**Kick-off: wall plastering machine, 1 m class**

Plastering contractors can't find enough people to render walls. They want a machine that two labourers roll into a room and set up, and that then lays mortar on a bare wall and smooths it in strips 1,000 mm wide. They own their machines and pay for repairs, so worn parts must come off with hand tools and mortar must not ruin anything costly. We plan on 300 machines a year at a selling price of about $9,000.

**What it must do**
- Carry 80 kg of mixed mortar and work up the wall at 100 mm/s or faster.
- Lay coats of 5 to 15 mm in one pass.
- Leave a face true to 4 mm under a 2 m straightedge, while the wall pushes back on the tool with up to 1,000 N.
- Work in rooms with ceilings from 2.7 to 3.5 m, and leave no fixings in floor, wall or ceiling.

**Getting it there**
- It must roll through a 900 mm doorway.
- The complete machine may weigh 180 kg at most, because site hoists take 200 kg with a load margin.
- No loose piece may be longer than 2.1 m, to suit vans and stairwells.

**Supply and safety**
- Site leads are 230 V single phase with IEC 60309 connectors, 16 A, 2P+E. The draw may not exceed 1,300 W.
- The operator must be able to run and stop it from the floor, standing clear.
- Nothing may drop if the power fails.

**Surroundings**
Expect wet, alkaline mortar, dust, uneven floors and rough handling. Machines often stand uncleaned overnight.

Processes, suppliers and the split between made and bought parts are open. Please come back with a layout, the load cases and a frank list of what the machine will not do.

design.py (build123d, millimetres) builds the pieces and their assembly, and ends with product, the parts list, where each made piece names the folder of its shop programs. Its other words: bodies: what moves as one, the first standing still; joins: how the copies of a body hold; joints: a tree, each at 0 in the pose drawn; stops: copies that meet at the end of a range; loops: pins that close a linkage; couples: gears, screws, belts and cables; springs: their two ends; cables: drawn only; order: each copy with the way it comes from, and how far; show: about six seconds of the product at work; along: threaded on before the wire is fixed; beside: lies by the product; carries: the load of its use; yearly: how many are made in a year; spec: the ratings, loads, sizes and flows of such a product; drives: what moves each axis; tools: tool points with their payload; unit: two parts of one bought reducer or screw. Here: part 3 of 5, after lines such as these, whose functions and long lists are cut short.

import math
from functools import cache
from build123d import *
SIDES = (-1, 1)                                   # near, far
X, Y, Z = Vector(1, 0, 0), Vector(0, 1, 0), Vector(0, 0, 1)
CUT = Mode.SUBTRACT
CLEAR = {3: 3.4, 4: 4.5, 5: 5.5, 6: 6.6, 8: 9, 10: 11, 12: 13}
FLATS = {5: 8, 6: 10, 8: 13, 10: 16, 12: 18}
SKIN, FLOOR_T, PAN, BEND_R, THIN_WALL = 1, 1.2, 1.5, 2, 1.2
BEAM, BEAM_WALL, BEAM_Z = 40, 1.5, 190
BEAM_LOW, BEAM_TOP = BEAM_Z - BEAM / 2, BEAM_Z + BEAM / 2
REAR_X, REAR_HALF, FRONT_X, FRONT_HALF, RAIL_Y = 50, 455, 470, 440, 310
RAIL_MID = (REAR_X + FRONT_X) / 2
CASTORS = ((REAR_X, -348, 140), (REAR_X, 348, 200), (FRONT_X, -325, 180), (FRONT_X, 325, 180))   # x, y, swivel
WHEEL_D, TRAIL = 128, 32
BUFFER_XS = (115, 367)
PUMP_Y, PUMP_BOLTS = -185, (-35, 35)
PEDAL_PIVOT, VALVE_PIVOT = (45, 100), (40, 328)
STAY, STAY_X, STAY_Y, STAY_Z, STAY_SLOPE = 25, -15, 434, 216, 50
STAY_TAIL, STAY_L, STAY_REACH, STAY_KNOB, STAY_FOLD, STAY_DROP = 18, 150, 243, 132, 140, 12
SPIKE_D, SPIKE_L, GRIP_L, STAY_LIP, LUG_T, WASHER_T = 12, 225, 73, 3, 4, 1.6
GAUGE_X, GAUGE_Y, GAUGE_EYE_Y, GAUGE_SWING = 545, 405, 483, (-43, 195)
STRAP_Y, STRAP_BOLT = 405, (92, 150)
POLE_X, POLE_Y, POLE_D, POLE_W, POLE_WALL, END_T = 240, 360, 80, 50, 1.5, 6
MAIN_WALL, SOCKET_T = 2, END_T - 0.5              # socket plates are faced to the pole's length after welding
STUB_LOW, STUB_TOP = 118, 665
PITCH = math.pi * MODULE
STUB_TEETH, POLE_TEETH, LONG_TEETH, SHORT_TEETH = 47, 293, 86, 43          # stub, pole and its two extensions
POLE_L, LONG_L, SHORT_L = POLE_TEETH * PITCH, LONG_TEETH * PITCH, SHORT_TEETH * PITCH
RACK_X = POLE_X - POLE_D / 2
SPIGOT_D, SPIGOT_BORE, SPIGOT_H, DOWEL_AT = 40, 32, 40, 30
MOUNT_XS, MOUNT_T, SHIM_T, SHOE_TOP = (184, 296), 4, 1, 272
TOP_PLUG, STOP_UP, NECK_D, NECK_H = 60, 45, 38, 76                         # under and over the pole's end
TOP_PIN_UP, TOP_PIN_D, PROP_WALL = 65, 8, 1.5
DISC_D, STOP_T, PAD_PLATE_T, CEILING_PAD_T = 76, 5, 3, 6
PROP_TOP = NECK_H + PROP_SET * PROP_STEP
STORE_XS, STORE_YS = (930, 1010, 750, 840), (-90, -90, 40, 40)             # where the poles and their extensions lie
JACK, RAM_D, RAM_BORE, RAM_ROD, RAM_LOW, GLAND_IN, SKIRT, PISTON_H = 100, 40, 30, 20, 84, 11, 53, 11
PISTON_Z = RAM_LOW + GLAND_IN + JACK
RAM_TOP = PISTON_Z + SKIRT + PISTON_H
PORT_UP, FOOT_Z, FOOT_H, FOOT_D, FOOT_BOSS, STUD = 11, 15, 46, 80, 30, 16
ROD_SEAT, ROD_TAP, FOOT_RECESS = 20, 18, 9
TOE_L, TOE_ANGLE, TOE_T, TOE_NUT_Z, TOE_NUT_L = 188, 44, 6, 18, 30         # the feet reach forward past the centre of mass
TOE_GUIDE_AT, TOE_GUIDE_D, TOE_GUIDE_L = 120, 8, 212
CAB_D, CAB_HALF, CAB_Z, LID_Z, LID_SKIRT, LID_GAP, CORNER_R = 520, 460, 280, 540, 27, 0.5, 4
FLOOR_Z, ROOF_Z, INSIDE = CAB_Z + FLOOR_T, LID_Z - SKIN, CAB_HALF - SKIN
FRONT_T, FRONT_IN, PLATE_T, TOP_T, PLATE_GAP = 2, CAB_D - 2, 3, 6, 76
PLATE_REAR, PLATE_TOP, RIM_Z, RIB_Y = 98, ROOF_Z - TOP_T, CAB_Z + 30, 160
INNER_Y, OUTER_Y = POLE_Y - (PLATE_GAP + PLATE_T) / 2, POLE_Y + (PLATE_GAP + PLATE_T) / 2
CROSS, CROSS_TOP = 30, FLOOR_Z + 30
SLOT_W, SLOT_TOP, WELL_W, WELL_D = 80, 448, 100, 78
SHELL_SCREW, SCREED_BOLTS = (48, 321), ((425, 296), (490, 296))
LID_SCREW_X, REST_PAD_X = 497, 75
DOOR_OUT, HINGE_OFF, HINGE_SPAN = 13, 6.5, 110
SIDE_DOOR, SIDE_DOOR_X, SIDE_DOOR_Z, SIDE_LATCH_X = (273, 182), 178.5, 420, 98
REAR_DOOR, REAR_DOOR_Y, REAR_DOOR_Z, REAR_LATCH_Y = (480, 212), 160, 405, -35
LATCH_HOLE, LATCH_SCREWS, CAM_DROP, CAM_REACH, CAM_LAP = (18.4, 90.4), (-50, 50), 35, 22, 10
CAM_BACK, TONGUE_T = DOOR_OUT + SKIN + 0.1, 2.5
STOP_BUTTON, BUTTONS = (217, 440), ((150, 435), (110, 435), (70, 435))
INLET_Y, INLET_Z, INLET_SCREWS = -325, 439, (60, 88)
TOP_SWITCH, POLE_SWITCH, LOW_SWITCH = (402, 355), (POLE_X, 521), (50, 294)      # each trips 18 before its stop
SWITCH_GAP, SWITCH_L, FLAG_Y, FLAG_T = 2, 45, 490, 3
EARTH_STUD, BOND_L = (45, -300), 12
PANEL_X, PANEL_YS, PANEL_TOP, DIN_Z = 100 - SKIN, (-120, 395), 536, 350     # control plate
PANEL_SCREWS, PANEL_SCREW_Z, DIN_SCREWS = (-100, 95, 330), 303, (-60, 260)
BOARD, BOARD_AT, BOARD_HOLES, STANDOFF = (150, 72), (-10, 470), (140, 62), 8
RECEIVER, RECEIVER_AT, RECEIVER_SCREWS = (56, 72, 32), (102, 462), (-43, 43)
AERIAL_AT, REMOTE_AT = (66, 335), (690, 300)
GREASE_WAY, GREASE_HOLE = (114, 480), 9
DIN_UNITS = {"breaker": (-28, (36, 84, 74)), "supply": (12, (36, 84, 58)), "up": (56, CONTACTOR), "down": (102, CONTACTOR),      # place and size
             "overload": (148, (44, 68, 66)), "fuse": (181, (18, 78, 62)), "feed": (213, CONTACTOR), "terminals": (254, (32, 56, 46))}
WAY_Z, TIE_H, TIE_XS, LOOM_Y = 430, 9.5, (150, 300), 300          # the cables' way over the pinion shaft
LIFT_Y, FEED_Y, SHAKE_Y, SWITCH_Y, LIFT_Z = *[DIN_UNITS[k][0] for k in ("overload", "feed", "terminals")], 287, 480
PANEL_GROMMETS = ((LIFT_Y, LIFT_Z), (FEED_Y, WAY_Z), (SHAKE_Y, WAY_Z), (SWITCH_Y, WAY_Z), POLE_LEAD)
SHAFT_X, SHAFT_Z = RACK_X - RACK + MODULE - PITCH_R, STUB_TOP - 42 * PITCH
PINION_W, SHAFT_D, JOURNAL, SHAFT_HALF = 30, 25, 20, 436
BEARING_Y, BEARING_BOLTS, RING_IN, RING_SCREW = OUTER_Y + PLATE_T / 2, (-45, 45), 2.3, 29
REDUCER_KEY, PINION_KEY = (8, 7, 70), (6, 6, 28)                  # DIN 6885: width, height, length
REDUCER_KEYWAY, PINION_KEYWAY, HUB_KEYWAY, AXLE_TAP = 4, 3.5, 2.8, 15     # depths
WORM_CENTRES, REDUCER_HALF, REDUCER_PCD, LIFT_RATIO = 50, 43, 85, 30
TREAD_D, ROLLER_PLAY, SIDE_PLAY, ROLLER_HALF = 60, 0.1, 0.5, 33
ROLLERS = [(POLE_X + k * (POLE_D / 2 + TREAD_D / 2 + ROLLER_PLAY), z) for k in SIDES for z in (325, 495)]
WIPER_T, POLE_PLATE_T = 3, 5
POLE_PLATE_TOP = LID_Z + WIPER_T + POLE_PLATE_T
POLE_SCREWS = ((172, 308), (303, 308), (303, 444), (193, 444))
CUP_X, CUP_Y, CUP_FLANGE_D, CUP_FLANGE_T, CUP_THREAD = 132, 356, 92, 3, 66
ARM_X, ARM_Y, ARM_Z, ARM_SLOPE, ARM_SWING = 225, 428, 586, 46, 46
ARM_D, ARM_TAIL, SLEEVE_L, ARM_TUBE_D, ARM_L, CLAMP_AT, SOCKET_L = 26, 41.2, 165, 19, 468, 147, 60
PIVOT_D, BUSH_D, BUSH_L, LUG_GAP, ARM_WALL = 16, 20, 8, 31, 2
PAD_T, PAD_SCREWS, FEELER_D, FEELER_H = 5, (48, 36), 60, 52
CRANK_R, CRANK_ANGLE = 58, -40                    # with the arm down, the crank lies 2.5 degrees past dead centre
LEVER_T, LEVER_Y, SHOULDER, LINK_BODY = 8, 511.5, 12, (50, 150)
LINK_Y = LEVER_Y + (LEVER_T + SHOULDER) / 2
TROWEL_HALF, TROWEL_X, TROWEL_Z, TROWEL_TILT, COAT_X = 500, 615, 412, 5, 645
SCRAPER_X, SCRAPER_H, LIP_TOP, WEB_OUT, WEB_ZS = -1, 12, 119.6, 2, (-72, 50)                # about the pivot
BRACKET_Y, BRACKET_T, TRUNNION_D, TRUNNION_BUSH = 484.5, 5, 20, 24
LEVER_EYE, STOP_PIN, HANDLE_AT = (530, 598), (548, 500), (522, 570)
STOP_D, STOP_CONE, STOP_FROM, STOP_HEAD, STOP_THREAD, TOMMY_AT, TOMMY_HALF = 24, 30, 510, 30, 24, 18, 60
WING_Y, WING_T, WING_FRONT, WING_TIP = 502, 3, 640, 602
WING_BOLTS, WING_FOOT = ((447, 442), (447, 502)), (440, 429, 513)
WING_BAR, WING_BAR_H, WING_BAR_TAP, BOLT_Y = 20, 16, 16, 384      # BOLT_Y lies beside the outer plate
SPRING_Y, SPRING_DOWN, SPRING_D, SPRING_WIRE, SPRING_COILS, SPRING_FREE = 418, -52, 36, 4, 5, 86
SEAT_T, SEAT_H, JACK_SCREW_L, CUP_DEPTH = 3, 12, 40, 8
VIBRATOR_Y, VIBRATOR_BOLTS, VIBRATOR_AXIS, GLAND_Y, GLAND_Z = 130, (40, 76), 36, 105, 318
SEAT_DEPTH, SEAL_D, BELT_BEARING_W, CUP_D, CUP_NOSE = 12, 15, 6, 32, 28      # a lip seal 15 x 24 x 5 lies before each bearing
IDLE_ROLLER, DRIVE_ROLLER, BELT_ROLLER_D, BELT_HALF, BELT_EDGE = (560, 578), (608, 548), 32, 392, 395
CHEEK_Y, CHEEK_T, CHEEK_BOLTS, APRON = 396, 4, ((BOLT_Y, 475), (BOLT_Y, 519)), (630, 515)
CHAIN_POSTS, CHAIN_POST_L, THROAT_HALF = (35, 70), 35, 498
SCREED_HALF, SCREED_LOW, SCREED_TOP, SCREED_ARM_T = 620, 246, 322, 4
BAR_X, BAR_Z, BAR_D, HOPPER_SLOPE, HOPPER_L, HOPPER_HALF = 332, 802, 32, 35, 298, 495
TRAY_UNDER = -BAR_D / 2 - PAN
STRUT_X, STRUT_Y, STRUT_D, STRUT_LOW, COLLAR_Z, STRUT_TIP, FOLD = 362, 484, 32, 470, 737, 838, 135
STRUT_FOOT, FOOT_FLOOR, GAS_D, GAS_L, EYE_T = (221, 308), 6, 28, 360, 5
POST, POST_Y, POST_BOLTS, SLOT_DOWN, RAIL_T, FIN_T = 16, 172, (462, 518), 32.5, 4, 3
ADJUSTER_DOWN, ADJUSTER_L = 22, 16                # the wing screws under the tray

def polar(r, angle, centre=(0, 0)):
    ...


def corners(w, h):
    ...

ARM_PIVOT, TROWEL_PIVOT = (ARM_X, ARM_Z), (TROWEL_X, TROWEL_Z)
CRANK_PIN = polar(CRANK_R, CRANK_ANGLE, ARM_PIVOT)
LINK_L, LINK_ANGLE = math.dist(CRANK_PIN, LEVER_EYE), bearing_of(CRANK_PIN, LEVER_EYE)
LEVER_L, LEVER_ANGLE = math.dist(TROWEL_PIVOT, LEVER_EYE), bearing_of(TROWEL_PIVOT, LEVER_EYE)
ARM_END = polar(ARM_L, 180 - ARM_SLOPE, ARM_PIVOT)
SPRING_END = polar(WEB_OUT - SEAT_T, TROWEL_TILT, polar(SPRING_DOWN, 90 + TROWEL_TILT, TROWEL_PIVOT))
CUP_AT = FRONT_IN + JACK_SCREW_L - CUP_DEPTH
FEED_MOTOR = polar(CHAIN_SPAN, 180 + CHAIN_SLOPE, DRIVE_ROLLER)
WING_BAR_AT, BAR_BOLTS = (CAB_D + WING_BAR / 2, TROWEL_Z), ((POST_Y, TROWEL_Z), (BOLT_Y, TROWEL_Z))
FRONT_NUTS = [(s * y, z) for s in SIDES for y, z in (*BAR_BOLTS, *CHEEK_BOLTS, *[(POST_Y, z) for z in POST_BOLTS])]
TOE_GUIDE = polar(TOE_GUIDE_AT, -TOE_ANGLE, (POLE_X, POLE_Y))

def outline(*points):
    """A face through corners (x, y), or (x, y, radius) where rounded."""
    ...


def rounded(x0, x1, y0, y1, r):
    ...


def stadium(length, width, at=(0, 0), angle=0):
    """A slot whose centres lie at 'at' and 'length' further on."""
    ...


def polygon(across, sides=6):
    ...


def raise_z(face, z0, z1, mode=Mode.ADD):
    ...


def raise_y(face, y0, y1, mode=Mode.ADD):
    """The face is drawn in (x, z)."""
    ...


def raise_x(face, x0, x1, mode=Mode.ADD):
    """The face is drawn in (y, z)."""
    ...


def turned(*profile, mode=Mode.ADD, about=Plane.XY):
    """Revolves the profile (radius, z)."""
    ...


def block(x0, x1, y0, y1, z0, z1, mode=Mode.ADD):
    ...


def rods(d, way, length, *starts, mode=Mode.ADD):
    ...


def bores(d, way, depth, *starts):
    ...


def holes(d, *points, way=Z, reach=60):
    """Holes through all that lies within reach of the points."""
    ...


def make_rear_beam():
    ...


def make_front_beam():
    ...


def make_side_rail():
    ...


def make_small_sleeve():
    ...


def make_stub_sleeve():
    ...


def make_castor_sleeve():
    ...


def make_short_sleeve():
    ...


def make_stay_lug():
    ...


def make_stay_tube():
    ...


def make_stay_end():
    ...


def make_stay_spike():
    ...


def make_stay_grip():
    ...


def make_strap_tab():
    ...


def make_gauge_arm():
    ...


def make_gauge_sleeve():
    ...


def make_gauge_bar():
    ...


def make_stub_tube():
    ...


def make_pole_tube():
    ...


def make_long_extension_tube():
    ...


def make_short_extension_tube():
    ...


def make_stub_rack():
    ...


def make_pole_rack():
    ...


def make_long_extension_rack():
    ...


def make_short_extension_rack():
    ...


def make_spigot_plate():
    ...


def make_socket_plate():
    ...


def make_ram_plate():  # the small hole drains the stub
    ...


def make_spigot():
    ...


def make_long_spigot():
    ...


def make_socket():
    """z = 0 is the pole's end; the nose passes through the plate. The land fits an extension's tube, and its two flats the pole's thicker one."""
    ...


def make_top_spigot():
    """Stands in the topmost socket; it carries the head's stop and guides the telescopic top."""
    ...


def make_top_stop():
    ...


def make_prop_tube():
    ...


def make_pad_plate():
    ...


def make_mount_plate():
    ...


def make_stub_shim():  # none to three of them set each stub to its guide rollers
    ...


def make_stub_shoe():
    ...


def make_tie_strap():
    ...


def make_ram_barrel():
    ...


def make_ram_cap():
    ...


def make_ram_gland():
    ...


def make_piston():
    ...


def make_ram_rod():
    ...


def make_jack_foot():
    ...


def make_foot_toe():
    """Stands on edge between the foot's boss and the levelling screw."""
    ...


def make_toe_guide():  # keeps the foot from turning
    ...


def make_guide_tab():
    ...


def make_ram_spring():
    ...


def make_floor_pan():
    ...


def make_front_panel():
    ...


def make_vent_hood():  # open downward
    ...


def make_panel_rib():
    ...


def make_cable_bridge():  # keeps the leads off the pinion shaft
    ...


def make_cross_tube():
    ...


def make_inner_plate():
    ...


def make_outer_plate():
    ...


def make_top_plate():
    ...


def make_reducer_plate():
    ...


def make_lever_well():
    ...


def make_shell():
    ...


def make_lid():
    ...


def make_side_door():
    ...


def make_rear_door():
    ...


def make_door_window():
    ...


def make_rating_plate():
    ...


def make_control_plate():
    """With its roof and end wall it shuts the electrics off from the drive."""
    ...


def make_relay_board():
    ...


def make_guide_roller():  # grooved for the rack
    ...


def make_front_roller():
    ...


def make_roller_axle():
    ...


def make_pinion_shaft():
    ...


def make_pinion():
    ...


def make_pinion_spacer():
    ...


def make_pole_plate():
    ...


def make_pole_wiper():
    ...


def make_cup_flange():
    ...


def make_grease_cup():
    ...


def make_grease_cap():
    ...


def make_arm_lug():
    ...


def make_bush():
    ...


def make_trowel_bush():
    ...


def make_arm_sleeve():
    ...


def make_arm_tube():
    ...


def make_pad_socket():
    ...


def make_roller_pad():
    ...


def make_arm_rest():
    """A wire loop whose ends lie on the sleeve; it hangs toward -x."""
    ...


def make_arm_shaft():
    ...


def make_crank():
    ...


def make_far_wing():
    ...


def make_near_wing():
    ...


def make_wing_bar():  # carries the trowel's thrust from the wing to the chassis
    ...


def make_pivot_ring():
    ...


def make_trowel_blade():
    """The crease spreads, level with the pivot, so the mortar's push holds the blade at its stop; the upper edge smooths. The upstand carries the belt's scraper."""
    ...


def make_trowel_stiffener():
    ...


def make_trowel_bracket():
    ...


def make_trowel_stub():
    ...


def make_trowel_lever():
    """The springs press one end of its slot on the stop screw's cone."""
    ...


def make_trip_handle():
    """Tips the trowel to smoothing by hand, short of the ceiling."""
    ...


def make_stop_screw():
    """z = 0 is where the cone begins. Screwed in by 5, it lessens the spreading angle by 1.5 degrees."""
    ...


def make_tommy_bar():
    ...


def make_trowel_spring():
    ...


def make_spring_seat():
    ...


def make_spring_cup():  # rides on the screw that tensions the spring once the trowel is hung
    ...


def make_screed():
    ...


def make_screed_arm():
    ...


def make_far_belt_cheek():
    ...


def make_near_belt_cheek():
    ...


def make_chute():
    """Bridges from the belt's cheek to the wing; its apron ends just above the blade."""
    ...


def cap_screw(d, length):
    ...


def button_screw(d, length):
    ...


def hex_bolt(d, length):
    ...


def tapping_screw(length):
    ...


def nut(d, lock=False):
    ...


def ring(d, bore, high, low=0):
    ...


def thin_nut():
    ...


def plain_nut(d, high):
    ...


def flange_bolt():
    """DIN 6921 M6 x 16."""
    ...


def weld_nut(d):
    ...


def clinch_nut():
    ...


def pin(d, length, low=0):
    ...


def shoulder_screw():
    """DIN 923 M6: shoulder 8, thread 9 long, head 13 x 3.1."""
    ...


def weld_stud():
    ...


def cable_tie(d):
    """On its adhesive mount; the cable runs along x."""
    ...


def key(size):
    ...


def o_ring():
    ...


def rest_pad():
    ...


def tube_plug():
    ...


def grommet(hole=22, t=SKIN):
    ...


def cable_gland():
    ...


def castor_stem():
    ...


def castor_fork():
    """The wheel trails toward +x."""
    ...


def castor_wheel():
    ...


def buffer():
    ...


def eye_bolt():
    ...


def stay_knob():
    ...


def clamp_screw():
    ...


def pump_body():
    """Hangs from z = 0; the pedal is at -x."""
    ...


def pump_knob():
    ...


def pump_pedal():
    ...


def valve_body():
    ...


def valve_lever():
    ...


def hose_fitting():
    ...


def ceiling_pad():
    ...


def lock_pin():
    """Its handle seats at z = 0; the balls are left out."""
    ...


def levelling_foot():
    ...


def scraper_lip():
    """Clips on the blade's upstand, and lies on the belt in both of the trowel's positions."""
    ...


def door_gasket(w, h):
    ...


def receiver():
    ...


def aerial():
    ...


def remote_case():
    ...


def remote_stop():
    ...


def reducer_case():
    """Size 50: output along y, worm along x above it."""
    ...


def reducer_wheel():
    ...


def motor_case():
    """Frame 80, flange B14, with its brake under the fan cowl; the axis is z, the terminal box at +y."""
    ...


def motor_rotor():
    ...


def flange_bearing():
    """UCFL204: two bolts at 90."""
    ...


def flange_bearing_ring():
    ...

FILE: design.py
@cache
def vibrator_case():
    """The foot lies on x = 0, the axis is y."""
    with BuildPart() as part:
        raise_x(rounded(-30, 30, -47, 47, 5), -7, 0)
        block(-24, 0, -30, 30, -24, 24)
        turned((0, -74), (24, -74), (30, -68), (30, -36), (32, -36), (32, 36), (30, 36), (30, 68), (24, 74), (0, 74), about=Plane((-VIBRATOR_AXIS, 0, 0), z_dir=Y))
        bores(10.1, Y, 130, (-VIBRATOR_AXIS, -65, 0))
        bores(31, Y, 44.2, (-VIBRATOR_AXIS, -22.1, 0))
        bores(54, Y, 26, (-VIBRATOR_AXIS, -66, 0), (-VIBRATOR_AXIS, 40, 0))
        bores(6.5, -Z, 33, (-VIBRATOR_AXIS, 0, 0))
        holes(CLEAR[6], *[(0, y, z) for y, z in corners(*VIBRATOR_BOLTS)], way=X, reach=8)
    return part.part


@cache
def vibrator_rotor():
    with BuildPart() as part:
        rods(10, Z, 124, (0, 0, -62))
        rods(30, Z, 44, (0, 0, -22))
        rods(32, Z, 12, (0, -9, -58), (0, -9, 46))        # eccentric weights
    return part.part


@cache
def strut_cylinder():
    with BuildPart() as part:
        turned((0, -16), (4, -16), (4, 0), (GAS_D / 2, 0), (GAS_D / 2, GAS_L), (7.05, GAS_L), (7.05, GAS_L - 30), (12.5, GAS_L - 30),
               (12.5, GAS_L - 40 - FOLD), (0, GAS_L - 40 - FOLD))
    return part.part


@cache
def strut_rod():
    top = COLLAR_Z - 10 - STRUT_FOOT[0] - FOOT_FLOOR
    with BuildPart() as part:
        turned((0, GAS_L - 40), (12.45, GAS_L - 40), (12.45, GAS_L - 30), (7, GAS_L - 30), (7, top), (4, top), (4, top + 10), (0, top + 10))
    return part.part


@cache
def link_cylinder():
    start, end = LINK_BODY
    with BuildPart() as part:
        rods(22, X, end - start, (start, 0, 0))
        bores(10, -X, 80, (end, 0, 0))
    return part.part


@cache
def link_eye():
    """Screwed on the cylinder's stud against a lock nut: half a turn moves the smoothing edge by 0.3."""
    with BuildPart() as part:
        rods(20, Z, 10, (0, 0, -5))
        raise_x(rounded(-8, 8, -5, 5, 3), 0, 28)
        raise_x(polygon(FLATS[8]), 28, 32)
        rods(8, X, LINK_BODY[0] - 30, (30, 0, 0))
        holes(8.1, (0, 0))
    return part.part


@cache
def link_rod():
    with BuildPart() as part:
        rods(10, X, LINK_L - LINK_BODY[1], (LINK_BODY[1] - 20, 0, 0))
        raise_x(rounded(-7, 7, -5, 5, 3), LINK_L - 30, LINK_L)
        rods(20, Z, 10, (LINK_L, 0, -5))
        holes(8.1, (LINK_L, 0))
    return part.part


@cache
def feeler_fork():
    with BuildPart() as part:
        raise_z(rounded(-32, 32, -26, 26, 5), 0, 2)
        for s in SIDES:
            raise_y(outline((-17, 1), (17, 1), (11, FEELER_H + 11, 10), (-13, FEELER_H + 11, 10)), *sorted((s * 14, s * 16)))
        rods(8, Y, 36, (0, -18, FEELER_H))
        holes(CLEAR[5], *corners(*PAD_SCREWS))
    return part.part


@cache
def feeler_wheel():
    with BuildPart() as part:
        turned((4.05, -13.8), (9, -13.8), (9, -12), (FEELER_D / 2, -12, 5), (FEELER_D / 2, 12, 5), (9, 12), (9, 13.8), (4.05, 13.8))
    return part.part


@cache
def hinge_half(upper):
    """Weld-on pin hinge; the rib at +x is welded."""
    way = 1 if upper else -1
    with BuildPart() as part:
        rods(10, Z * way, 25, (0, 0, 0))
        block(0, HINGE_OFF, -1.5, 1.5, 0, way * 25)
        rods(5.1 if upper else 5, Z, 16 if upper else 15, (0, 0, 0), mode=CUT if upper else Mode.ADD)
    return part.part


@cache
def latch_case():
    w, h = LATCH_HOLE
    with BuildPart() as part:
        raise_z(rounded(-12, 12, -54, 54, 2), 0, 5)
        block(0.2 - w / 2, w / 2 - 0.2, 0.2 - h / 2, h / 2 - 0.2, -10, 0)
        raise_z(rounded(-8, 8, -22, 44, 1), 4, 5, CUT)
        bores(3, Z, 4.4, *[(0, k) for k in LATCH_SCREWS])
        holes(12.1, (0, -CAM_DROP))
    return part.part


@cache
def latch_spindle():
    with BuildPart() as part:
        turned((0, -CAM_BACK), (8, -CAM_BACK), (8, -10.1), (6, -10.1), (6, 5.1), (8, 5.1), (8, 7), (0, 7))
        raise_z(polygon(7, 4), -CAM_BACK - 2.2, -CAM_BACK)
        bores(5, Z, 10, (0, 0, -CAM_BACK - 2.2))
    return part.part


@cache
def latch_tongue():
    """It points along +x, behind the cabinet's wall; its ramps draw the door onto the gasket."""
    with BuildPart() as part:
        raise_z(stadium(CAM_REACH + CAM_LAP - 8, 16), -CAM_BACK - TONGUE_T, -CAM_BACK)
        raise_z(polygon(7.1, 4), -CAM_BACK - TONGUE_T, 0, CUT)
        for s in SIDES:
            raise_x(outline((2 * s, -CAM_BACK), (8 * s, -CAM_BACK), (8 * s, -CAM_BACK - 1.5)), 10, CAM_REACH + CAM_LAP, CUT)
    return part.part


@cache
def button(head):
    with BuildPart() as part:
        turned((0, -42), (11, -42), (11, 0), (14, 0), (14, 4), (11, 5), (11, 8), (head / 2, 8), (head / 2, 8 + head / 4, 3), (0, 9 + head / 4))
    return part.part


COLLAR_ROOT, COLLAR_WAY = Vector(0, -40, 52), Vector(0, *polar(1, 165))


@cache
def inlet_body():
    """IEC 60309, 16 A, 2P+E, angled; z points out of the cabinet, y up."""
    with BuildPart() as part:
        raise_z(rounded(-37, 37, -52, 52, 5), 0, 4)
        raise_x(outline((-50, 3), (50, 3), (58, 16, 4), (54, 44, 8), (-12, 78, 4), (-52, 46, 3)), -24, 24)
        raise_x(outline((-24, 3), (-12, 3), (-2, 80, 2), (-16, 86, 2), (-30, 72)), -28, 28)
        raise_x(outline((44, 3), (60, 3), (66, 12, 3), (63, 30, 3), (44, 40)), -9, 9)     # the cover's hinge
        holes(CLEAR[4], *corners(*INLET_SCREWS))
        bores(28, Z, 20, (0, 0, 0))
        bores(42, COLLAR_WAY, 60, COLLAR_ROOT)
        bores(49, COLLAR_WAY, 48, COLLAR_ROOT + COLLAR_WAY * 12)
    return part.part


@cache
def inlet_collar():
    with BuildPart() as part:
        turned((0, 0), (21, 0), (21, 12), (24, 12), (24, 26), (22, 26), (22, 46), (19, 46), (19, 20), (0, 20))
    return part.part


@cache
def proximity_switch():
    with BuildPart() as part:
        rods(12, -Z, SWITCH_L, (0, 0, 0))
    return part.part


@cache
def din_rail():
    """EN 60715, 35 x 7.5; x along it, z out of the plate."""
    with BuildPart() as part:
        raise_x(outline((-17.5, 6.5), (-13.5, 6.5), (-13.5, 0), (13.5, 0), (13.5, 6.5), (17.5, 6.5), (17.5, 7.5), (12.5, 7.5), (12.5, 1),
                        (-12.5, 1), (-12.5, 7.5), (-17.5, 7.5)), -DIN_SCREWS[1] - 12, -DIN_SCREWS[0] + 12)
        holes(CLEAR[4], *[(-y, 0) for y in DIN_SCREWS])
    return part.part


@cache
def din_unit(width, high, deep):
    """A unit that clips on the rail."""
    with BuildPart() as part:
        block(-width / 2, width / 2, -high / 2, high / 2, 4, deep - 16)
        block(-width / 2, width / 2, -22, 22, deep - 16, deep)
        block(-width, width, -17.5, 17.5, 6.5, 7.5, CUT)
        block(-width, width, -16, 16, 0, 6.5, CUT)
    return part.part


# ======== places ========

def at(point, up=Z, along=None):
    """The piece's z along up, its x along along."""
    return Location(Plane(point, x_dir=along or (X if abs(Vector(up).X) < 0.9 else Y), z_dir=up))


def way(angle):
    """A direction in the machine's side view, from +x toward +z."""
    return Vector(polar(1, angle)[0], 0, polar(1, angle)[1])


def side_view(xz, y, angle=0):
    """For a plate drawn in (x, z), its middle at y."""
    return at((xz[0], y, xz[1]), -Y, way(angle))


def outward(xz, s, y, angle=0):
    """The piece's z points away from the middle, on side s."""
    return at((xz[0], s * y, xz[1]), Y * s, way(angle))


def inward(xz, s, y, angle=0):
    return at((xz[0], s * y, xz[1]), Y * -s, way(angle))


def tilted(xz, angle, y=0):
    """For a piece drawn upright, turned by angle in the side view."""
    return Location((xz[0], y, xz[1]), (0, -angle, 0))


HOME, SHAFT = Location(), (SHAFT_X, SHAFT_Z)
CASTOR_AT = [Location((x, y, BEAM_LOW), swivel) for x, y, swivel in CASTORS]
WHEEL_AT = [c * at((TRAIL, 0, WHEEL_D / 2 - BEAM_LOW), Y) for c in CASTOR_AT]
STAY_WAY, STAY_UNDER = way(180 + STAY_SLOPE), way(270 + STAY_SLOPE)
STAY_AT = [at((STAY_X, s * STAY_Y, STAY_Z), STAY_WAY, STAY_UNDER) for s in SIDES]
STAY_CHEEK = STAY / 2 + WASHER_T
STORED = [at((x, y, POLE_D / 2), Y, -Z) for x, y in zip(STORE_XS, STORE_YS)]       # racks up
POLE_AT, LONG_AT = STORED[:2], STORED[2:]
SHORT_AT = [p * Pos(0, 0, LONG_L) for p in LONG_AT]
TOP_AT = [p * Pos(0, 0, SHORT_L) for p in SHORT_AT]
SPIGOT_ENDS = [Location((POLE_X, s * POLE_Y, STUB_TOP)) for s in SIDES] + [p * Rot(180, 0, 0) for p in LONG_AT + SHORT_AT]      # z points out of the end
SOCKET_ENDS = [p * Rot(180, 0, 0) for p in POLE_AT] + [p * Pos(0, 0, POLE_L) for p in POLE_AT] + SHORT_AT + TOP_AT
SOCKET_AT = SOCKET_ENDS[:4] + [p * Rot(0, 0, 90) for p in SOCKET_ENDS[4:]]         # flats to the sides in the poles, to front and rear in the extensions
TOE_AT = [Location((POLE_X, s * POLE_Y, FOOT_Z), -s * TOE_ANGLE) for s in SIDES]
RAM_AT = [at((POLE_X, s * POLE_Y, 0), Z, Y * -s) for s in SIDES]
ROLLER_AT = [outward(xz, s, POLE_Y) for s in SIDES for xz in ROLLERS]

ROLLER_ENDS = [r * end for r in ROLLER_AT for end in (Pos(0, 0, ROLLER_HALF - 8), Pos(0, 0, -ROLLER_HALF))]
MOTOR_AT = at((SHAFT_X + 80, 0, SHAFT_Z + WORM_CENTRES), X, Y) * Rot(0, 0, -90)
FEED_AT = outward(FEED_MOTOR, -1, OUTER_Y - PLATE_T / 2)
ARM_WAY, ARM_OVER = way(180 - ARM_SLOPE), way(90 - ARM_SLOPE)
ARM_AT = [at((ARM_X, s * ARM_Y, ARM_Z), ARM_WAY, ARM_OVER) for s in SIDES]
PAD_AT = [Location((ARM_END[0], s * ARM_Y, ARM_END[1])) for s in SIDES]
TROWEL_AT, HOPPER_AT = tilted(TROWEL_PIVOT, TROWEL_TILT), tilted((BAR_X, BAR_Z), -HOPPER_SLOPE)
VIBRATOR_AT = [TROWEL_AT * Pos(WEB_OUT, s * VIBRATOR_Y, 0) for s in SIDES]
DOOR_AT = [at((SIDE_DOOR_X, s * CAB_HALF, SIDE_DOOR_Z), Y * s) for s in SIDES] + [at((0, REAR_DOOR_Y, REAR_DOOR_Z), -X, -Y)]
DOOR_WAYS, DOOR_EDGES = (-Y, Y, -X), (X, X, Y)           # out of the wall; toward the hinges
LATCHES = [Vector(SIDE_LATCH_X, s * (CAB_HALF + DOOR_OUT), SIDE_DOOR_Z) for s in SIDES] + [Vector(-DOOR_OUT, REAR_LATCH_Y, SIDE_DOOR_Z)]
LATCH_AT = [at(p, out, Z.cross(out)) for p, out in zip(LATCHES, DOOR_WAYS)]
CAM_AT = [at(p - Z * CAM_DROP, out, -edge) for p, out, edge in zip(LATCHES, DOOR_WAYS, DOOR_EDGES)]
HINGES = [d.position + edge * (size[0] / 2 + HINGE_OFF) + out * HINGE_OFF for d, edge, out, size in zip(DOOR_AT, DOOR_EDGES, DOOR_WAYS, (SIDE_DOOR, SIDE_DOOR, REAR_DOOR))]
PANEL_AT = lambda y, z, out=0: at((PANEL_X - out, y, z), -X, -Y)
BOARD_POSTS = [(BOARD_AT[0] + y, BOARD_AT[1] + z) for y, z in corners(*BOARD_HOLES)]
ON_RAIL = lambda unit: PANEL_AT(DIN_UNITS[unit][0], DIN_Z) * din_unit(*DIN_UNITS[unit][1])
INLET_AT = at((0, INLET_Y, INLET_Z), -X, -Y)
WELL_SIDE = PUMP_Y + WELL_W / 2
SWITCH_AT = [inward(LOW_SWITCH, 1, PUMP_Y + 22 + SWITCH_GAP), outward(TOP_SWITCH, 1, FLAG_Y - SWITCH_GAP), outward(POLE_SWITCH, 1, POLE_Y - POLE_W / 2 - SWITCH_GAP)]
DOOR_IN = SKIN - DOOR_OUT
BOND_AT = [at((SKIN, -262, 352), X), at((DOOR_IN, 335, 390), X), at((EARTH_STUD[0], -345, ROOF_Z), -Z)]      # on shell, rear door and lid
DOOR_TIE, STRAP_TIE = Vector(DOOR_IN, 365, 385), Vector(CAB_D + POST, POST_Y, 494)
TIE_AT = [*[at((x, y, WAY_Z - TIE_H)) for y in (FEED_Y, SWITCH_Y) for x in TIE_XS], *[at((PANEL_X, LOOM_Y, z), -X, Z) for z in (380, 475)], at(DOOR_TIE, X, Z)]
WEB_NUTS = [(s * VIBRATOR_Y + y, z) for s in SIDES for y, z in corners(*VIBRATOR_BOLTS)]
SEAL_AT = [inward(IDLE_ROLLER, s, BELT_EDGE) for s in SIDES] + [outward(DRIVE_ROLLER, s, CHEEK_Y) for s in SIDES]       # the mouths of the four seats
BELT_BEARING_AT = [p * Pos(0, 0, SEAT_DEPTH - BELT_BEARING_W) for p in SEAL_AT]
SPRING_AT = lambda x, s, up=X: at((x, s * SPRING_Y, SPRING_END[1]), up, -Y)
SEAT_AT = [TROWEL_AT * at((WEB_OUT, s * SPRING_Y, SPRING_DOWN), -X) for s in SIDES]
ADJUSTER_AT = lambda x, s: HOPPER_AT * at((x, s * POST_Y, TRAY_UNDER - ADJUSTER_DOWN), -X)

if __name__ == "__main__":
    assembly = Compound(children=[
        # base
        Location((REAR_X, 0, BEAM_Z)) * make_rear_beam(),  # Rear beam-1
        Location((FRONT_X, 0, BEAM_Z)) * make_front_beam(),  # Front beam-1
        *[Location((RAIL_MID, s * RAIL_Y, BEAM_Z)) * make_side_rail() for s in SIDES],  # Side rail
        *[Location((x, y, BEAM_LOW)) * make_small_sleeve() for x, y in [(x, s * RAIL_Y) for s in SIDES for x in BUFFER_XS] + [(REAR_X, PUMP_Y + k) for k in PUMP_BOLTS]],  # Small sleeve
        *[outward((x, BEAM_Z), s, RAIL_Y - BEAM / 2) * make_stub_sleeve() for s in SIDES for x in MOUNT_XS],  # Stub sleeve
        *[c * make_castor_sleeve() for c in CASTOR_AT],  # Castor sleeve
        *[outward((x, BEAM_Z), s, half) * tube_plug() for s in SIDES for x, half in ((REAR_X, REAR_HALF), (FRONT_X, FRONT_HALF))],  # Tube plug
        *[side_view((STAY_X, STAY_Z), s * (STAY_Y + k * (STAY_CHEEK + LUG_T / 2))) * make_stay_lug() for s in SIDES for k in SIDES],  # Stay lug
        *[side_view(STRAP_BOLT, s * (STRAP_Y - LUG_T / 2)) * make_strap_tab() for s in SIDES],  # Strap tab
        *[Location((TOE_GUIDE[0], s * TOE_GUIDE[1], BEAM_LOW), 90 - 90 * s) * make_guide_tab() for s in SIDES],  # Guide tab
        *[Location((GAUGE_X, s * GAUGE_Y, BEAM_Z)) * make_gauge_arm() for s in SIDES],  # Gauge arm
        *[Location((GAUGE_X, s * GAUGE_Y, BEAM_Z)) * make_gauge_sleeve() for s in SIDES],  # Gauge sleeve
        *[at((GAUGE_X, s * GAUGE_Y, BEAM_Z - STAY), Z, Y * s) * make_gauge_bar() for s in SIDES],  # Gauge bar
        *[p * make_short_sleeve() for s in SIDES for p in (*[Location((GAUGE_X, s * y, BEAM_Z - STAY)) for y in (GAUGE_Y, GAUGE_EYE_Y)], outward((STAY_X, STAY_Z), s, STAY_Y))],  # Short sleeve
        *[at((GAUGE_X, s * GAUGE_Y, BEAM_Z - 1.5 * STAY), -Z) * hex_bolt(8, 60) for s in SIDES],  # Gauge bolt
        *[at((GAUGE_X, s * GAUGE_EYE_Y, BEAM_Z - 1.5 * STAY), -Z) * eye_bolt() for s in SIDES],  # Eye bolt
        *[at((GAUGE_X, s * y, BEAM_Z + z)) * nut(8, True) for s in SIDES for y, z in ((GAUGE_Y, STAY / 2), (GAUGE_EYE_Y, -STAY / 2))],  # Gauge nut
        *[c * castor_stem() for c in CASTOR_AT],  # Castor stem
        *[c * castor_fork() for c in CASTOR_AT],  # Castor fork
        *[w * castor_wheel() for w in WHEEL_AT],  # Castor wheel
        *[c * Pos(0, 0, BEAM) * nut(12, True) for c in CASTOR_AT],  # Castor nut
        *[Location((x, s * RAIL_Y, BEAM_TOP)) * buffer() for s in SIDES for x in BUFFER_XS],  # Buffer
        *[at((x, s * RAIL_Y, BEAM_LOW), -Z) * hex_bolt(8, 50) for s in SIDES for x in BUFFER_XS],  # Buffer bolt
        *[p * make_stay_tube() for p in STAY_AT],  # Stay tube
        *[p * Pos(0, 0, STAY_L) * make_stay_end() for p in STAY_AT],  # Stay end
        *[p * Pos(0, 0, STAY_REACH) * make_stay_spike() for p in STAY_AT],  # Stay spike
        *[p * Pos(0, 0, STAY_L + STAY_LIP) * make_stay_grip() for p in STAY_AT],  # Stay grip
        *[p * at((SPIKE_D / 2, 0, STAY_KNOB), X) * stay_knob() for p in STAY_AT],  # Stay knob
        *[outward((STAY_X, STAY_Z), s, y) * ring(16, 8.4, WASHER_T) for s in SIDES for y in (STAY_Y - STAY_CHEEK, STAY_Y + STAY / 2)],  # Stay washer
        *[outward((STAY_X, STAY_Z), s, STAY_Y + STAY_CHEEK + LUG_T) * hex_bolt(8, 50) for s in SIDES],  # Stay bolt
        *[inward((STAY_X, STAY_Z), s, STAY_Y - STAY_CHEEK - LUG_T) * nut(8, True) for s in SIDES],  # Stay nut
        # hydraulics
        Location((REAR_X, PUMP_Y, BEAM_LOW)) * pump_body(),  # Pump-1
        at((REAR_X - 32, PUMP_Y - 40, BEAM_LOW - 22), -X) * pump_knob(),  # Relief knob-1
        Location((PEDAL_PIVOT[0], PUMP_Y, PEDAL_PIVOT[1])) * pump_pedal(),  # Pedal-1
        Location((REAR_X, PUMP_Y, BEAM_TOP)) * valve_body(),  # Release valve-1
        tilted(VALVE_PIVOT, 145, PUMP_Y) * valve_lever(),  # Release lever-1
        *[at((REAR_X, PUMP_Y + k, BEAM_TOP + 8)) * cap_screw(8, 60) for k in PUMP_BOLTS],  # Pump bolt
        *[r * Pos(0, 0, RAM_LOW) * make_ram_barrel() for r in RAM_AT],  # Ram barrel
        *[r * Pos(0, 0, RAM_TOP) * make_ram_cap() for r in RAM_AT],  # Ram cap
        *[r * Pos(0, 0, RAM_LOW) * make_ram_gland() for r in RAM_AT],  # Ram gland
        *[r * Pos(0, 0, PISTON_Z) * make_piston() for r in RAM_AT],  # Piston
        *[r * Pos(0, 0, RAM_TOP - PISTON_H / 2) * o_ring() for r in RAM_AT],  # Piston seal
        *[r * Pos(0, 0, FOOT_Z + ROD_SEAT) * make_ram_rod() for r in RAM_AT],  # Ram rod
        *[r * Pos(0, 0, RAM_LOW + GLAND_IN) * make_ram_spring() for r in RAM_AT],  # Ram spring
        *[r * Pos(0, 0, FOOT_Z) * make_jack_foot() for r in RAM_AT],  # Jack foot
        *[r * at((0, 0, FOOT_Z + FOOT_RECESS), -Z) * cap_screw(8, 25) for r in RAM_AT],  # Foot screw
        *[t * at((0, 0, 0), -Y) * make_foot_toe() for t in TOE_AT],  # Foot toe
        *[t * Pos(TOE_GUIDE_AT, 0, FOOT_H - 1) * make_toe_guide() for t in TOE_AT],  # Toe guide
        *[t * at((TOE_L, 0, TOE_NUT_Z), Z, Y) * plain_nut(10, TOE_NUT_L) for t in TOE_AT],  # Toe nut
        *[t * Pos(TOE_L, 0, 0) * levelling_foot() for t in TOE_AT],  # Levelling foot
        *[t * Pos(TOE_L, 0, TOE_NUT_Z + TOE_NUT_L) * plain_nut(10, 5) for t in TOE_AT],  # Levelling nut
        *[r * at((20, 0, RAM_TOP + PORT_UP), X) * hose_fitting() for r in RAM_AT],  # Hose fitting
        # stubs and poles
        *[Location((POLE_X, s * POLE_Y, STUB_LOW)) * make_stub_tube() for s in SIDES],  # Stub tube
        *[Location((RACK_X, s * POLE_Y, STUB_TOP - STUB_TEETH * PITCH)) * make_stub_rack() for s in SIDES],  # Stub rack
        *[side_view((POLE_X, BEAM_Z), s * (RAIL_Y + (BEAM + SHIM_T) / 2)) * make_stub_shim() for s in SIDES],  # Stub shim
        *[side_view((POLE_X, BEAM_Z), s * (POLE_Y - (POLE_W + MOUNT_T) / 2)) * make_mount_plate() for s in SIDES],  # Mount plate
        *[at((POLE_X, s * (POLE_Y + POLE_W / 2), STUB_LOW), Z, X * s) * make_stub_shoe() for s in SIDES],  # Stub shoe
        *[side_view(STRAP_BOLT, s * (STRAP_Y + PLATE_T / 2)) * make_tie_strap() for s in SIDES],  # Tie strap
        *[outward((x, BEAM_Z), s, POLE_Y - POLE_W / 2) * hex_bolt(10, 60) for s in SIDES for x in MOUNT_XS],  # Stub bolt
        *[inward((x, BEAM_Z), s, RAIL_Y - BEAM / 2) * nut(10, True) for s in SIDES for x in MOUNT_XS],  # Stub nut
        *[outward(STRAP_BOLT, s, STRAP_Y + PLATE_T) * hex_bolt(8, 20) for s in SIDES],  # Strap bolt
        *[inward(STRAP_BOLT, s, STRAP_Y - LUG_T) * nut(8, True) for s in SIDES],  # Strap nut
        *[Location((POLE_X, s * POLE_Y, STUB_LOW - END_T)) * make_ram_plate() for s in SIDES],  # Ram plate
        *[p * Pos(0, 0, -END_T) * make_spigot_plate() for p in SPIGOT_ENDS],  # Spigot plate
        *[p * make_spigot() for p in SPIGOT_ENDS[:2]],  # Spigot
        *[p * make_long_spigot() for p in SPIGOT_ENDS[2:]],  # Long spigot
        *[p * Pos(DOWEL_AT, 0, -END_T) * pin(8, 16) for p in SPIGOT_ENDS],  # Pole dowel
        *[p * Pos(0, 0, -SOCKET_T) * make_socket_plate() for p in SOCKET_ENDS],  # Socket plate
        *[p * make_socket() for p in SOCKET_AT],  # Socket
        *[p * make_pole_tube() for p in POLE_AT],  # Pole tube
        *[p * Pos(-POLE_D / 2, 0, 0) * make_pole_rack() for p in POLE_AT],  # Pole rack
        *[p * make_long_extension_tube() for p in LONG_AT],  # Long extension tube
        *[p * Pos(-POLE_D / 2, 0, 0) * make_long_extension_rack() for p in LONG_AT],  # Long extension rack
        *[p * make_short_extension_tube() for p in SHORT_AT],  # Short extension tube
        *[p * Pos(-POLE_D / 2, 0, 0) * make_short_extension_rack() for p in SHORT_AT],  # Short extension rack
        *[p * make_top_spigot() for p in TOP_AT],  # Top spigot
        *[p * Pos(0, 0, STOP_UP) * make_top_stop() for p in TOP_AT],  # Top stop
        *[p * at((-NECK_D / 2, 0, TOP_PIN_UP), -X) * lock_pin() for p in TOP_AT],  # Lock pin
        *[p * Pos(0, 0, PROP_TOP) * make_prop_tube() for p in TOP_AT],  # Prop tube
        *[p * Pos(0, 0, PROP_TOP) * make_pad_plate() for p in TOP_AT],  # Pad plate
        *[p * Pos(0, 0, PROP_TOP + PAD_PLATE_T) * ceiling_pad() for p in TOP_AT],  # Ceiling pad
        # chassis
        HOME * make_floor_pan(),  # Floor pan-1
        HOME * make_front_panel(),  # Front panel-1
        HOME * make_vent_hood(),  # Vent hood-1
        *[side_view((0, 0), s * RIB_Y) * make_panel_rib() for s in SIDES],  # Panel rib
        HOME * make_cable_bridge(),  # Cable bridge-1
        *[Location((x, 0, FLOOR_Z + CROSS / 2)) * make_cross_tube() for x in BUFFER_XS],  # Cross tube
        *[side_view((0, 0), s * INNER_Y) * make_inner_plate() for s in SIDES],  # Inner plate
        *[side_view((0, 0), s * OUTER_Y) * make_outer_plate() for s in SIDES],  # Outer plate
        *[at((0, 0, PLATE_TOP + TOP_T / 2), Z * s) * make_top_plate() for s in SIDES],  # Top plate
        side_view((0, 0), REDUCER_HALF + PLATE_T / 2) * make_reducer_plate(),  # Reducer plate-1
        Location((0, PUMP_Y, 0)) * make_lever_well(),  # Lever well-1
        *[inward(xz, s, INSIDE - FLOOR_T) * clinch_nut() for s in SIDES for xz in (SHELL_SCREW, *SCREED_BOLTS)],  # Pan nut
        *[at((FRONT_IN, y, z), -X) * clinch_nut() for y, z in FRONT_NUTS],  # Panel nut
        at((LID_SCREW_X, 0, ROOF_Z - FRONT_T), -Z) * clinch_nut(),  # Lid nut-1
        at((*EARTH_STUD, CAB_Z), -Z) * button_screw(6, 16),  # Earth stud-1
        *[p * weld_stud() for p in BOND_AT],  # Bond stud
        *[p * nut(6, True) for p in (at((*EARTH_STUD, FLOOR_Z)), *[p * Pos(0, 0, 0.8) for p in BOND_AT])],  # Earth nut
        # lift drive
        *[r * make_guide_roller() for r in ROLLER_AT if r.position.X < POLE_X],  # Guide roller
        *[r * make_front_roller() for r in ROLLER_AT if r.position.X > POLE_X],  # Front roller
        *[r * make_roller_axle() for r in ROLLER_AT],  # Roller axle
        *[r * ring(17.1, 12, 8) for r in ROLLER_ENDS],  # Roller bearing inner
        *[r * ring(28, 17.2, 8) for r in ROLLER_ENDS],  # Roller bearing outer
        *[r * at((0, 0, -k * ROLLER_HALF), Z * -k) * ring(16, 12.2, PLATE_GAP / 2 - ROLLER_HALF) for r in ROLLER_AT for k in SIDES],  # Axle spacer
        *[r * at((0, 0, k * (PLATE_GAP / 2 + PLATE_T)), Z * k) * flange_bolt() for r in ROLLER_AT for k in SIDES],  # Axle bolt
        Location((SHAFT_X, 0, SHAFT_Z)) * reducer_case(),  # Reducer-1
        side_view(SHAFT, 0) * reducer_wheel(),  # Worm wheel-1
        MOTOR_AT * motor_case(),  # Lift motor-1
        MOTOR_AT * motor_rotor(),  # Lift rotor-1
        *[outward(polar(REDUCER_PCD / 2, angle, SHAFT), 1, REDUCER_HALF + PLATE_T) * hex_bolt(8, 16) for angle in range(45, 360, 90)],  # Reducer bolt
        side_view(SHAFT, 0) * make_pinion_shaft(),  # Pinion shaft-1
        side_view(SHAFT, 0) * Pos(SHAFT_D / 2 - REDUCER_KEYWAY, 0, 0) * key(REDUCER_KEY),  # Reducer key-1
        *[side_view(SHAFT, s * POLE_Y) * Pos(JOURNAL / 2 - PINION_KEYWAY, 0, 0) * key(PINION_KEY) for s in SIDES],  # Pinion key
        *[side_view(SHAFT, s * POLE_Y) * make_pinion() for s in SIDES],  # Pinion
        *[outward(SHAFT, s, POLE_Y + PINION_W / 2) * make_pinion_spacer() for s in SIDES],  # Pinion spacer
        *[outward(SHAFT, s, BEARING_Y) * flange_bearing() for s in SIDES],  # Flange bearing
        *[outward(SHAFT, s, BEARING_Y) * flange_bearing_ring() for s in SIDES],  # Flange bearing ring
        *[outward(SHAFT, s, BEARING_Y) * at((-JOURNAL / 2 - 6, 0, RING_SCREW), -X) * pin(6, 6, -6) for s in SIDES],  # Ring screw
        *[outward((SHAFT_X + k, SHAFT_Z), s, BEARING_Y + 11) * hex_bolt(10, 25) for s in SIDES for k in BEARING_BOLTS],  # Bearing bolt
        *[inward((SHAFT_X + k, SHAFT_Z), s, BEARING_Y - PLATE_T) * weld_nut(10) for s in SIDES for k in BEARING_BOLTS],  # Bearing nut
        *[outward(GREASE_WAY, s, BEARING_Y - PLATE_T) * grommet(GREASE_HOLE, PLATE_T) for s in SIDES],  # Line grommet
        # controls
        HOME * make_control_plate(),  # Control plate-1
        *[PANEL_AT(y, PANEL_SCREW_Z) * tapping_screw(9.5) for y in PANEL_SCREWS],  # Control plate screw
        PANEL_AT(0, DIN_Z) * din_rail(),  # DIN rail-1
        *[PANEL_AT(y, DIN_Z, 1) * tapping_screw(9.5) for y in DIN_SCREWS],  # Rail screw
        ON_RAIL("breaker"),  # Breaker-1
        ON_RAIL("supply"),  # Power supply-1
        *[ON_RAIL(k) for k in ("up", "down", "feed")],  # Contactor
        ON_RAIL("overload"),  # Overload relay-1
        ON_RAIL("fuse"),  # Fuse holder-1
        ON_RAIL("terminals"),  # Terminals-1
        *[PANEL_AT(y, z, -SKIN) * ring(4.2, 3, STANDOFF) for y, z in BOARD_POSTS],  # Standoff
        PANEL_AT(*BOARD_AT, STANDOFF - SKIN) * make_relay_board(),  # Relay board-1
        *[PANEL_AT(y, z, STANDOFF - SKIN + 1.6) * cap_screw(3, 6) for y, z in BOARD_POSTS],  # Board screw
        *[PANEL_AT(y, z, -SKIN) * grommet() for y, z in PANEL_GROMMETS],  # Grommet
        PANEL_AT(*RECEIVER_AT) * receiver(),  # Receiver-1
        *[PANEL_AT(RECEIVER_AT[0], RECEIVER_AT[1] + k, 3) * tapping_screw(9.5) for k in RECEIVER_SCREWS],  # Receiver screw
        at((*AERIAL_AT, CAB_Z), -Z) * aerial(),  # Aerial-1
        at((*AERIAL_AT, FLOOR_Z)) * thin_nut(),  # Aerial nut-1
        Location((*REMOTE_AT, 0)) * remote_case(),  # Remote-1
        Location((REMOTE_AT[0], REMOTE_AT[1] + 44, 34)) * remote_stop(),  # Remote stop-1
        *[p * proximity_switch() for p in SWITCH_AT[:2]],  # Limit switch
        SWITCH_AT[2] * proximity_switch(),  # Pole switch-1
        *[p * thin_nut() for p in (inward(LOW_SWITCH, 1, WELL_SIDE), outward(LOW_SWITCH, 1, WELL_SIDE + SKIN), outward(TOP_SWITCH, 1, CAB_HALF), inward(TOP_SWITCH, 1, INSIDE),
                                   outward(POLE_SWITCH, 1, INNER_Y + PLATE_T / 2), inward(POLE_SWITCH, 1, INNER_Y - PLATE_T / 2))],  # Switch nut
        *[at((CAB_D, s * GLAND_Y, GLAND_Z), X) * cable_gland() for s in SIDES],  # Cable gland
        *[at((FRONT_IN, s * GLAND_Y, GLAND_Z), -X) * thin_nut() for s in SIDES],  # Gland nut
        *[p * cable_tie(7.2) for p in TIE_AT],  # Cable tie
        *[at((x, SHAKE_Y, WAY_Z - TIE_H)) * cable_tie(13.2) for x in TIE_XS],  # Wide cable tie
        at(STRAP_TIE, X, Z) * cable_tie(3.1),  # Small cable tie-1
        # shell, doors and lid
        HOME * make_shell(),  # Shell-1
        *[outward(SHELL_SCREW, s, CAB_HALF) * button_screw(6, 10) for s in SIDES],  # Shell screw
        INLET_AT * at((0, 0, 0), -Z) * grommet(),  # Inlet grommet-1
        INLET_AT * inlet_body(),  # Power inlet-1
        INLET_AT * at(COLLAR_ROOT, COLLAR_WAY) * inlet_collar(),  # Inlet collar-1
        *[INLET_AT * Pos(x, y, 4) * tapping_screw(13) for x, y in corners(*INLET_SCREWS)],  # Inlet screw
        *[d * make_side_door() for d in DOOR_AT[:2]],  # Side door
        DOOR_AT[2] * make_rear_door(),  # Rear door-1
        *[d * Pos(0, 0, DOOR_OUT) * make_door_window() for d in DOOR_AT[:2]],  # Door window
        *[d * door_gasket(*SIDE_DOOR) for d in DOOR_AT[:2]],  # Side gasket
        DOOR_AT[2] * door_gasket(*REAR_DOOR),  # Rear gasket-1
        at((-DOOR_OUT, 305, 438), -X, -Y) * make_rating_plate(),  # Rating plate-1
        *[at(h + Z * k * HINGE_SPAN / 2, Z, -out) * hinge_half(False) for h, out in zip(HINGES, DOOR_WAYS) for k in SIDES],  # Hinge pin
        *[at(h + Z * k * HINGE_SPAN / 2, Z, -edge) * hinge_half(True) for h, edge in zip(HINGES, DOOR_EDGES) for k in SIDES],  # Hinge socket
        *[p * latch_case() for p in LATCH_AT],  # Latch
        *[p * at((0, k, -SKIN), -Z) * cap_screw(3, 5) for p in LATCH_AT for k in LATCH_SCREWS],  # Latch screw
        *[p * latch_spindle() for p in CAM_AT],  # Latch spindle
        *[p * latch_tongue() for p in CAM_AT],  # Latch tongue
        *[p * at((0, 0, -CAM_BACK - TONGUE_T), -Z) * button_screw(5, 8) for p in CAM_AT],  # Tongue screw
        at((-DOOR_OUT, *STOP_BUTTON), -X) * button(40),  # Stop button-1
        *[at((-DOOR_OUT, y, z), -X) * button(24) for y, z in BUTTONS[:2]],  # Button
        at((-DOOR_OUT, *BUTTONS[2]), -X) * button(24),  # Feed button-1
        *[at((-DOOR_OUT + SKIN, y, z), X) * ring(29, 22, 6) for y, z in (STOP_BUTTON, *BUTTONS)],  # Button nut
        HOME * make_lid(),  # Lid-1
        at((LID_SCREW_X, 0, LID_Z)) * button_screw(6, 10),  # Lid screw-1
        *[at((REST_PAD_X, s * ARM_Y, LID_Z), -Z) * rest_pad() for s in SIDES],  # Rest pad
        *[at((0, 0, LID_Z + WIPER_T / 2), Z * s) * make_pole_wiper() for s in SIDES],  # Pole wiper
        *[at((0, 0, POLE_PLATE_TOP - POLE_PLATE_T / 2), Z * s) * make_pole_plate() for s in SIDES],  # Pole plate
        *[at((x, s * y, LID_Z)) * ring(12, 6.4, WIPER_T) for s in SIDES for x, y in POLE_SCREWS],  # Wiper spacer
        *[at((x, s * y, POLE_PLATE_TOP)) * button_screw(6, 16) for s in SIDES for x, y in POLE_SCREWS],  # Pole plate screw
        *[Location((CUP_X, s * CUP_Y, LID_Z)) * make_cup_flange() for s in SIDES],  # Cup flange
        *[Location((CUP_X, s * CUP_Y, LID_Z + CUP_FLANGE_T)) * make_grease_cup() for s in SIDES],  # Grease cup
        *[Location((CUP_X, s * CUP_Y, LID_Z + CUP_FLANGE_T + 3)) * make_grease_cap() for s in SIDES],  # Grease cap
        # feeler arms
        *[side_view(ARM_PIVOT, s * (ARM_Y + k * (LUG_GAP + BUSH_L) / 2)) * make_arm_lug() for s in SIDES for k in SIDES],  # Arm lug
        *[p * make_bush() for s in SIDES for p in (inward(ARM_PIVOT, s, ARM_Y - LUG_GAP / 2), outward(ARM_PIVOT, s, ARM_Y + LUG_GAP / 2))],  # Bush
        *[a * make_arm_sleeve() for a in ARM_AT],  # Arm sleeve
        *[a * Pos(0, 0, CLAMP_AT) * make_arm_rest() for a in ARM_AT],  # Arm rest
        *[a * make_arm_tube() for a in ARM_AT],  # Arm tube
        *[a * Pos(0, 0, ARM_L) * make_pad_socket() for a in ARM_AT],  # Pad socket
        *[a * at((ARM_D / 2, 0, z), X) * weld_nut(6) for a in ARM_AT for z in (CLAMP_AT, ARM_L + 14 - SOCKET_L)],  # Clamp nut
        *[a * at((ARM_TUBE_D / 2, 0, z), X) * clamp_screw() for a in ARM_AT for z in (CLAMP_AT, ARM_L + 14 - SOCKET_L)],  # Clamp screw
        *[p * make_roller_pad() for p in PAD_AT],  # Roller pad
        *[p * Pos(0, 0, PAD_T) * feeler_fork() for p in PAD_AT],  # Feeler fork
        *[p * at((0, 0, PAD_T + FEELER_H), Y) * feeler_wheel() for p in PAD_AT],  # Feeler roller
        *[p * Pos(x, y, PAD_T + 2) * button_screw(5, 8) for p in PAD_AT for x, y in corners(*PAD_SCREWS)],  # Feeler screw
        *[outward(ARM_PIVOT, s, ARM_Y, 90 - ARM_SLOPE) * make_arm_shaft() for s in SIDES],  # Arm shaft
        *[a * at((-12, 0, 0), X) * pin(5, 24) for a in ARM_AT],  # Arm pin

        *[side_view(ARM_PIVOT, s * LEVER_Y, CRANK_ANGLE) * make_crank() for s in SIDES],  # Crank
        *[side_view(CRANK_PIN, s * LINK_Y, LINK_ANGLE) * link_eye() for s in SIDES],  # Link eye
        *[side_view(CRANK_PIN, s * LINK_Y, LINK_ANGLE) * link_cylinder() for s in SIDES],  # Link cylinder
        *[side_view(CRANK_PIN, s * LINK_Y, LINK_ANGLE) * link_rod() for s in SIDES],  # Link rod
        *[outward(xz, s, LEVER_Y + LEVER_T / 2) * shoulder_screw() for s in SIDES for xz in (CRANK_PIN, LEVER_EYE)],  # Link pin
        # trowel
        HOME * make_near_wing(),  # Near wing-1
        HOME * make_far_wing(),  # Far wing-1
        *[outward(WING_BAR_AT, s, 0) * make_wing_bar() for s in SIDES],  # Wing bar
        *[at((CAB_D + WING_BAR, s * y, z), X) * hex_bolt(6, 30) for s in SIDES for y, z in BAR_BOLTS],  # Bar bolt
        *[outward(WING_BAR_AT, s, WING_Y + WING_T) * hex_bolt(8, 16) for s in SIDES],  # Bar end bolt
        *[at((CAB_D + WING_T, s * y, z), X, Z) * weld_nut(6) for s in SIDES for y, z in WING_BOLTS],  # Wing weld nut
        *[at((FRONT_IN, s * y, z), -X) * hex_bolt(6, 12) for s in SIDES for y, z in WING_BOLTS],  # Wing bolt
        *[inward(TROWEL_PIVOT, s, WING_Y) * make_pivot_ring() for s in SIDES],  # Pivot ring
        *[inward(TROWEL_PIVOT, s, WING_Y + WING_T) * make_trowel_bush() for s in SIDES],  # Trowel bush
        TROWEL_AT * make_trowel_blade(),  # Trowel blade-1
        TROWEL_AT * scraper_lip(),  # Scraper lip-1
        TROWEL_AT * make_trowel_stiffener(),  # Trowel stiffener-1
        *[TROWEL_AT * at((WEB_OUT + PAN, y, z), X) * clinch_nut() for y, z in WEB_NUTS + [(s * SPRING_Y, SPRING_DOWN) for s in SIDES]],  # Trowel nut
        *[side_view(TROWEL_PIVOT, s * BRACKET_Y, TROWEL_TILT) * make_trowel_bracket() for s in SIDES],  # Trowel bracket
        *[outward(TROWEL_PIVOT, s, BRACKET_Y, LEVER_ANGLE) * make_trowel_stub() for s in SIDES],  # Trowel stub
        *[side_view(TROWEL_PIVOT, s * LEVER_Y, LEVER_ANGLE) * make_trowel_lever() for s in SIDES],  # Trowel lever
        *[outward(HANDLE_AT, s, LEVER_Y - LEVER_T / 2 + 1) * make_trip_handle() for s in SIDES],  # Trip handle
        *[outward(TROWEL_PIVOT, s, LEVER_Y + LEVER_T / 2) * ring(22, 6.6, 2) for s in SIDES],  # Lever washer
        *[outward(TROWEL_PIVOT, s, LEVER_Y + LEVER_T / 2 + 2) * hex_bolt(6, 12) for s in SIDES],  # Lever bolt
        *[outward(STOP_PIN, s, STOP_FROM, 17) * make_stop_screw() for s in SIDES],  # Stop screw
        *[inward(STOP_PIN, s, WING_Y) * weld_nut(12) for s in SIDES],  # Stop nut
        *[at((STOP_PIN[0], s * (STOP_FROM + TOMMY_AT), STOP_PIN[1]), way(17)) * make_tommy_bar() for s in SIDES],  # Tommy bar
        *[v * vibrator_case() for v in VIBRATOR_AT],  # Vibrator
        *[v * at((-VIBRATOR_AXIS, 0, 0), -Y) * vibrator_rotor() for v in VIBRATOR_AT],  # Vibrator rotor
        *[TROWEL_AT * at((WEB_OUT - 7, y, z), -X) * cap_screw(6, 16) for y, z in WEB_NUTS],  # Vibrator screw
        *[p * make_spring_seat() for p in SEAT_AT],  # Spring seat
        *[p * Pos(0, 0, SEAT_H) * cap_screw(6, 20) for p in SEAT_AT],  # Seat screw
        *[SPRING_AT(CUP_AT + SEAT_T, s) * make_trowel_spring() for s in SIDES],  # Trowel spring
        *[SPRING_AT(CUP_AT, s) * make_spring_cup() for s in SIDES],  # Spring cup
        *[SPRING_AT(CAB_D, s) * weld_nut(8) for s in SIDES],  # Spring nut
        *[SPRING_AT(FRONT_IN, s, -X) * hex_bolt(8, JACK_SCREW_L) for s in SIDES],  # Spring screw
        HOME * make_screed(),  # Screed-1
        *[side_view((0, 0), s * (CAB_HALF + SCREED_ARM_T / 2)) * make_screed_arm() for s in SIDES],  # Screed arm
        *[outward(xz, s, CAB_HALF + SCREED_ARM_T) * cap_screw(6, 12) for s in SIDES for xz in SCREED_BOLTS],  # Screed bolt
        # feed
        HOME * make_near_belt_cheek(),  # Near belt cheek-1
        HOME * make_far_belt_cheek(),  # Far belt cheek-1
        *[at((CAB_D + CHEEK_T, s * y, z), X) * hex_bolt(6, 12) for s in SIDES for y, z in CHEEK_BOLTS],  # Cheek bolt
        *[Location((0, s * (THROAT_HALF + CHEEK_Y + CHEEK_T) / 2, 0)) * make_chute() for s in SIDES],  # Chute
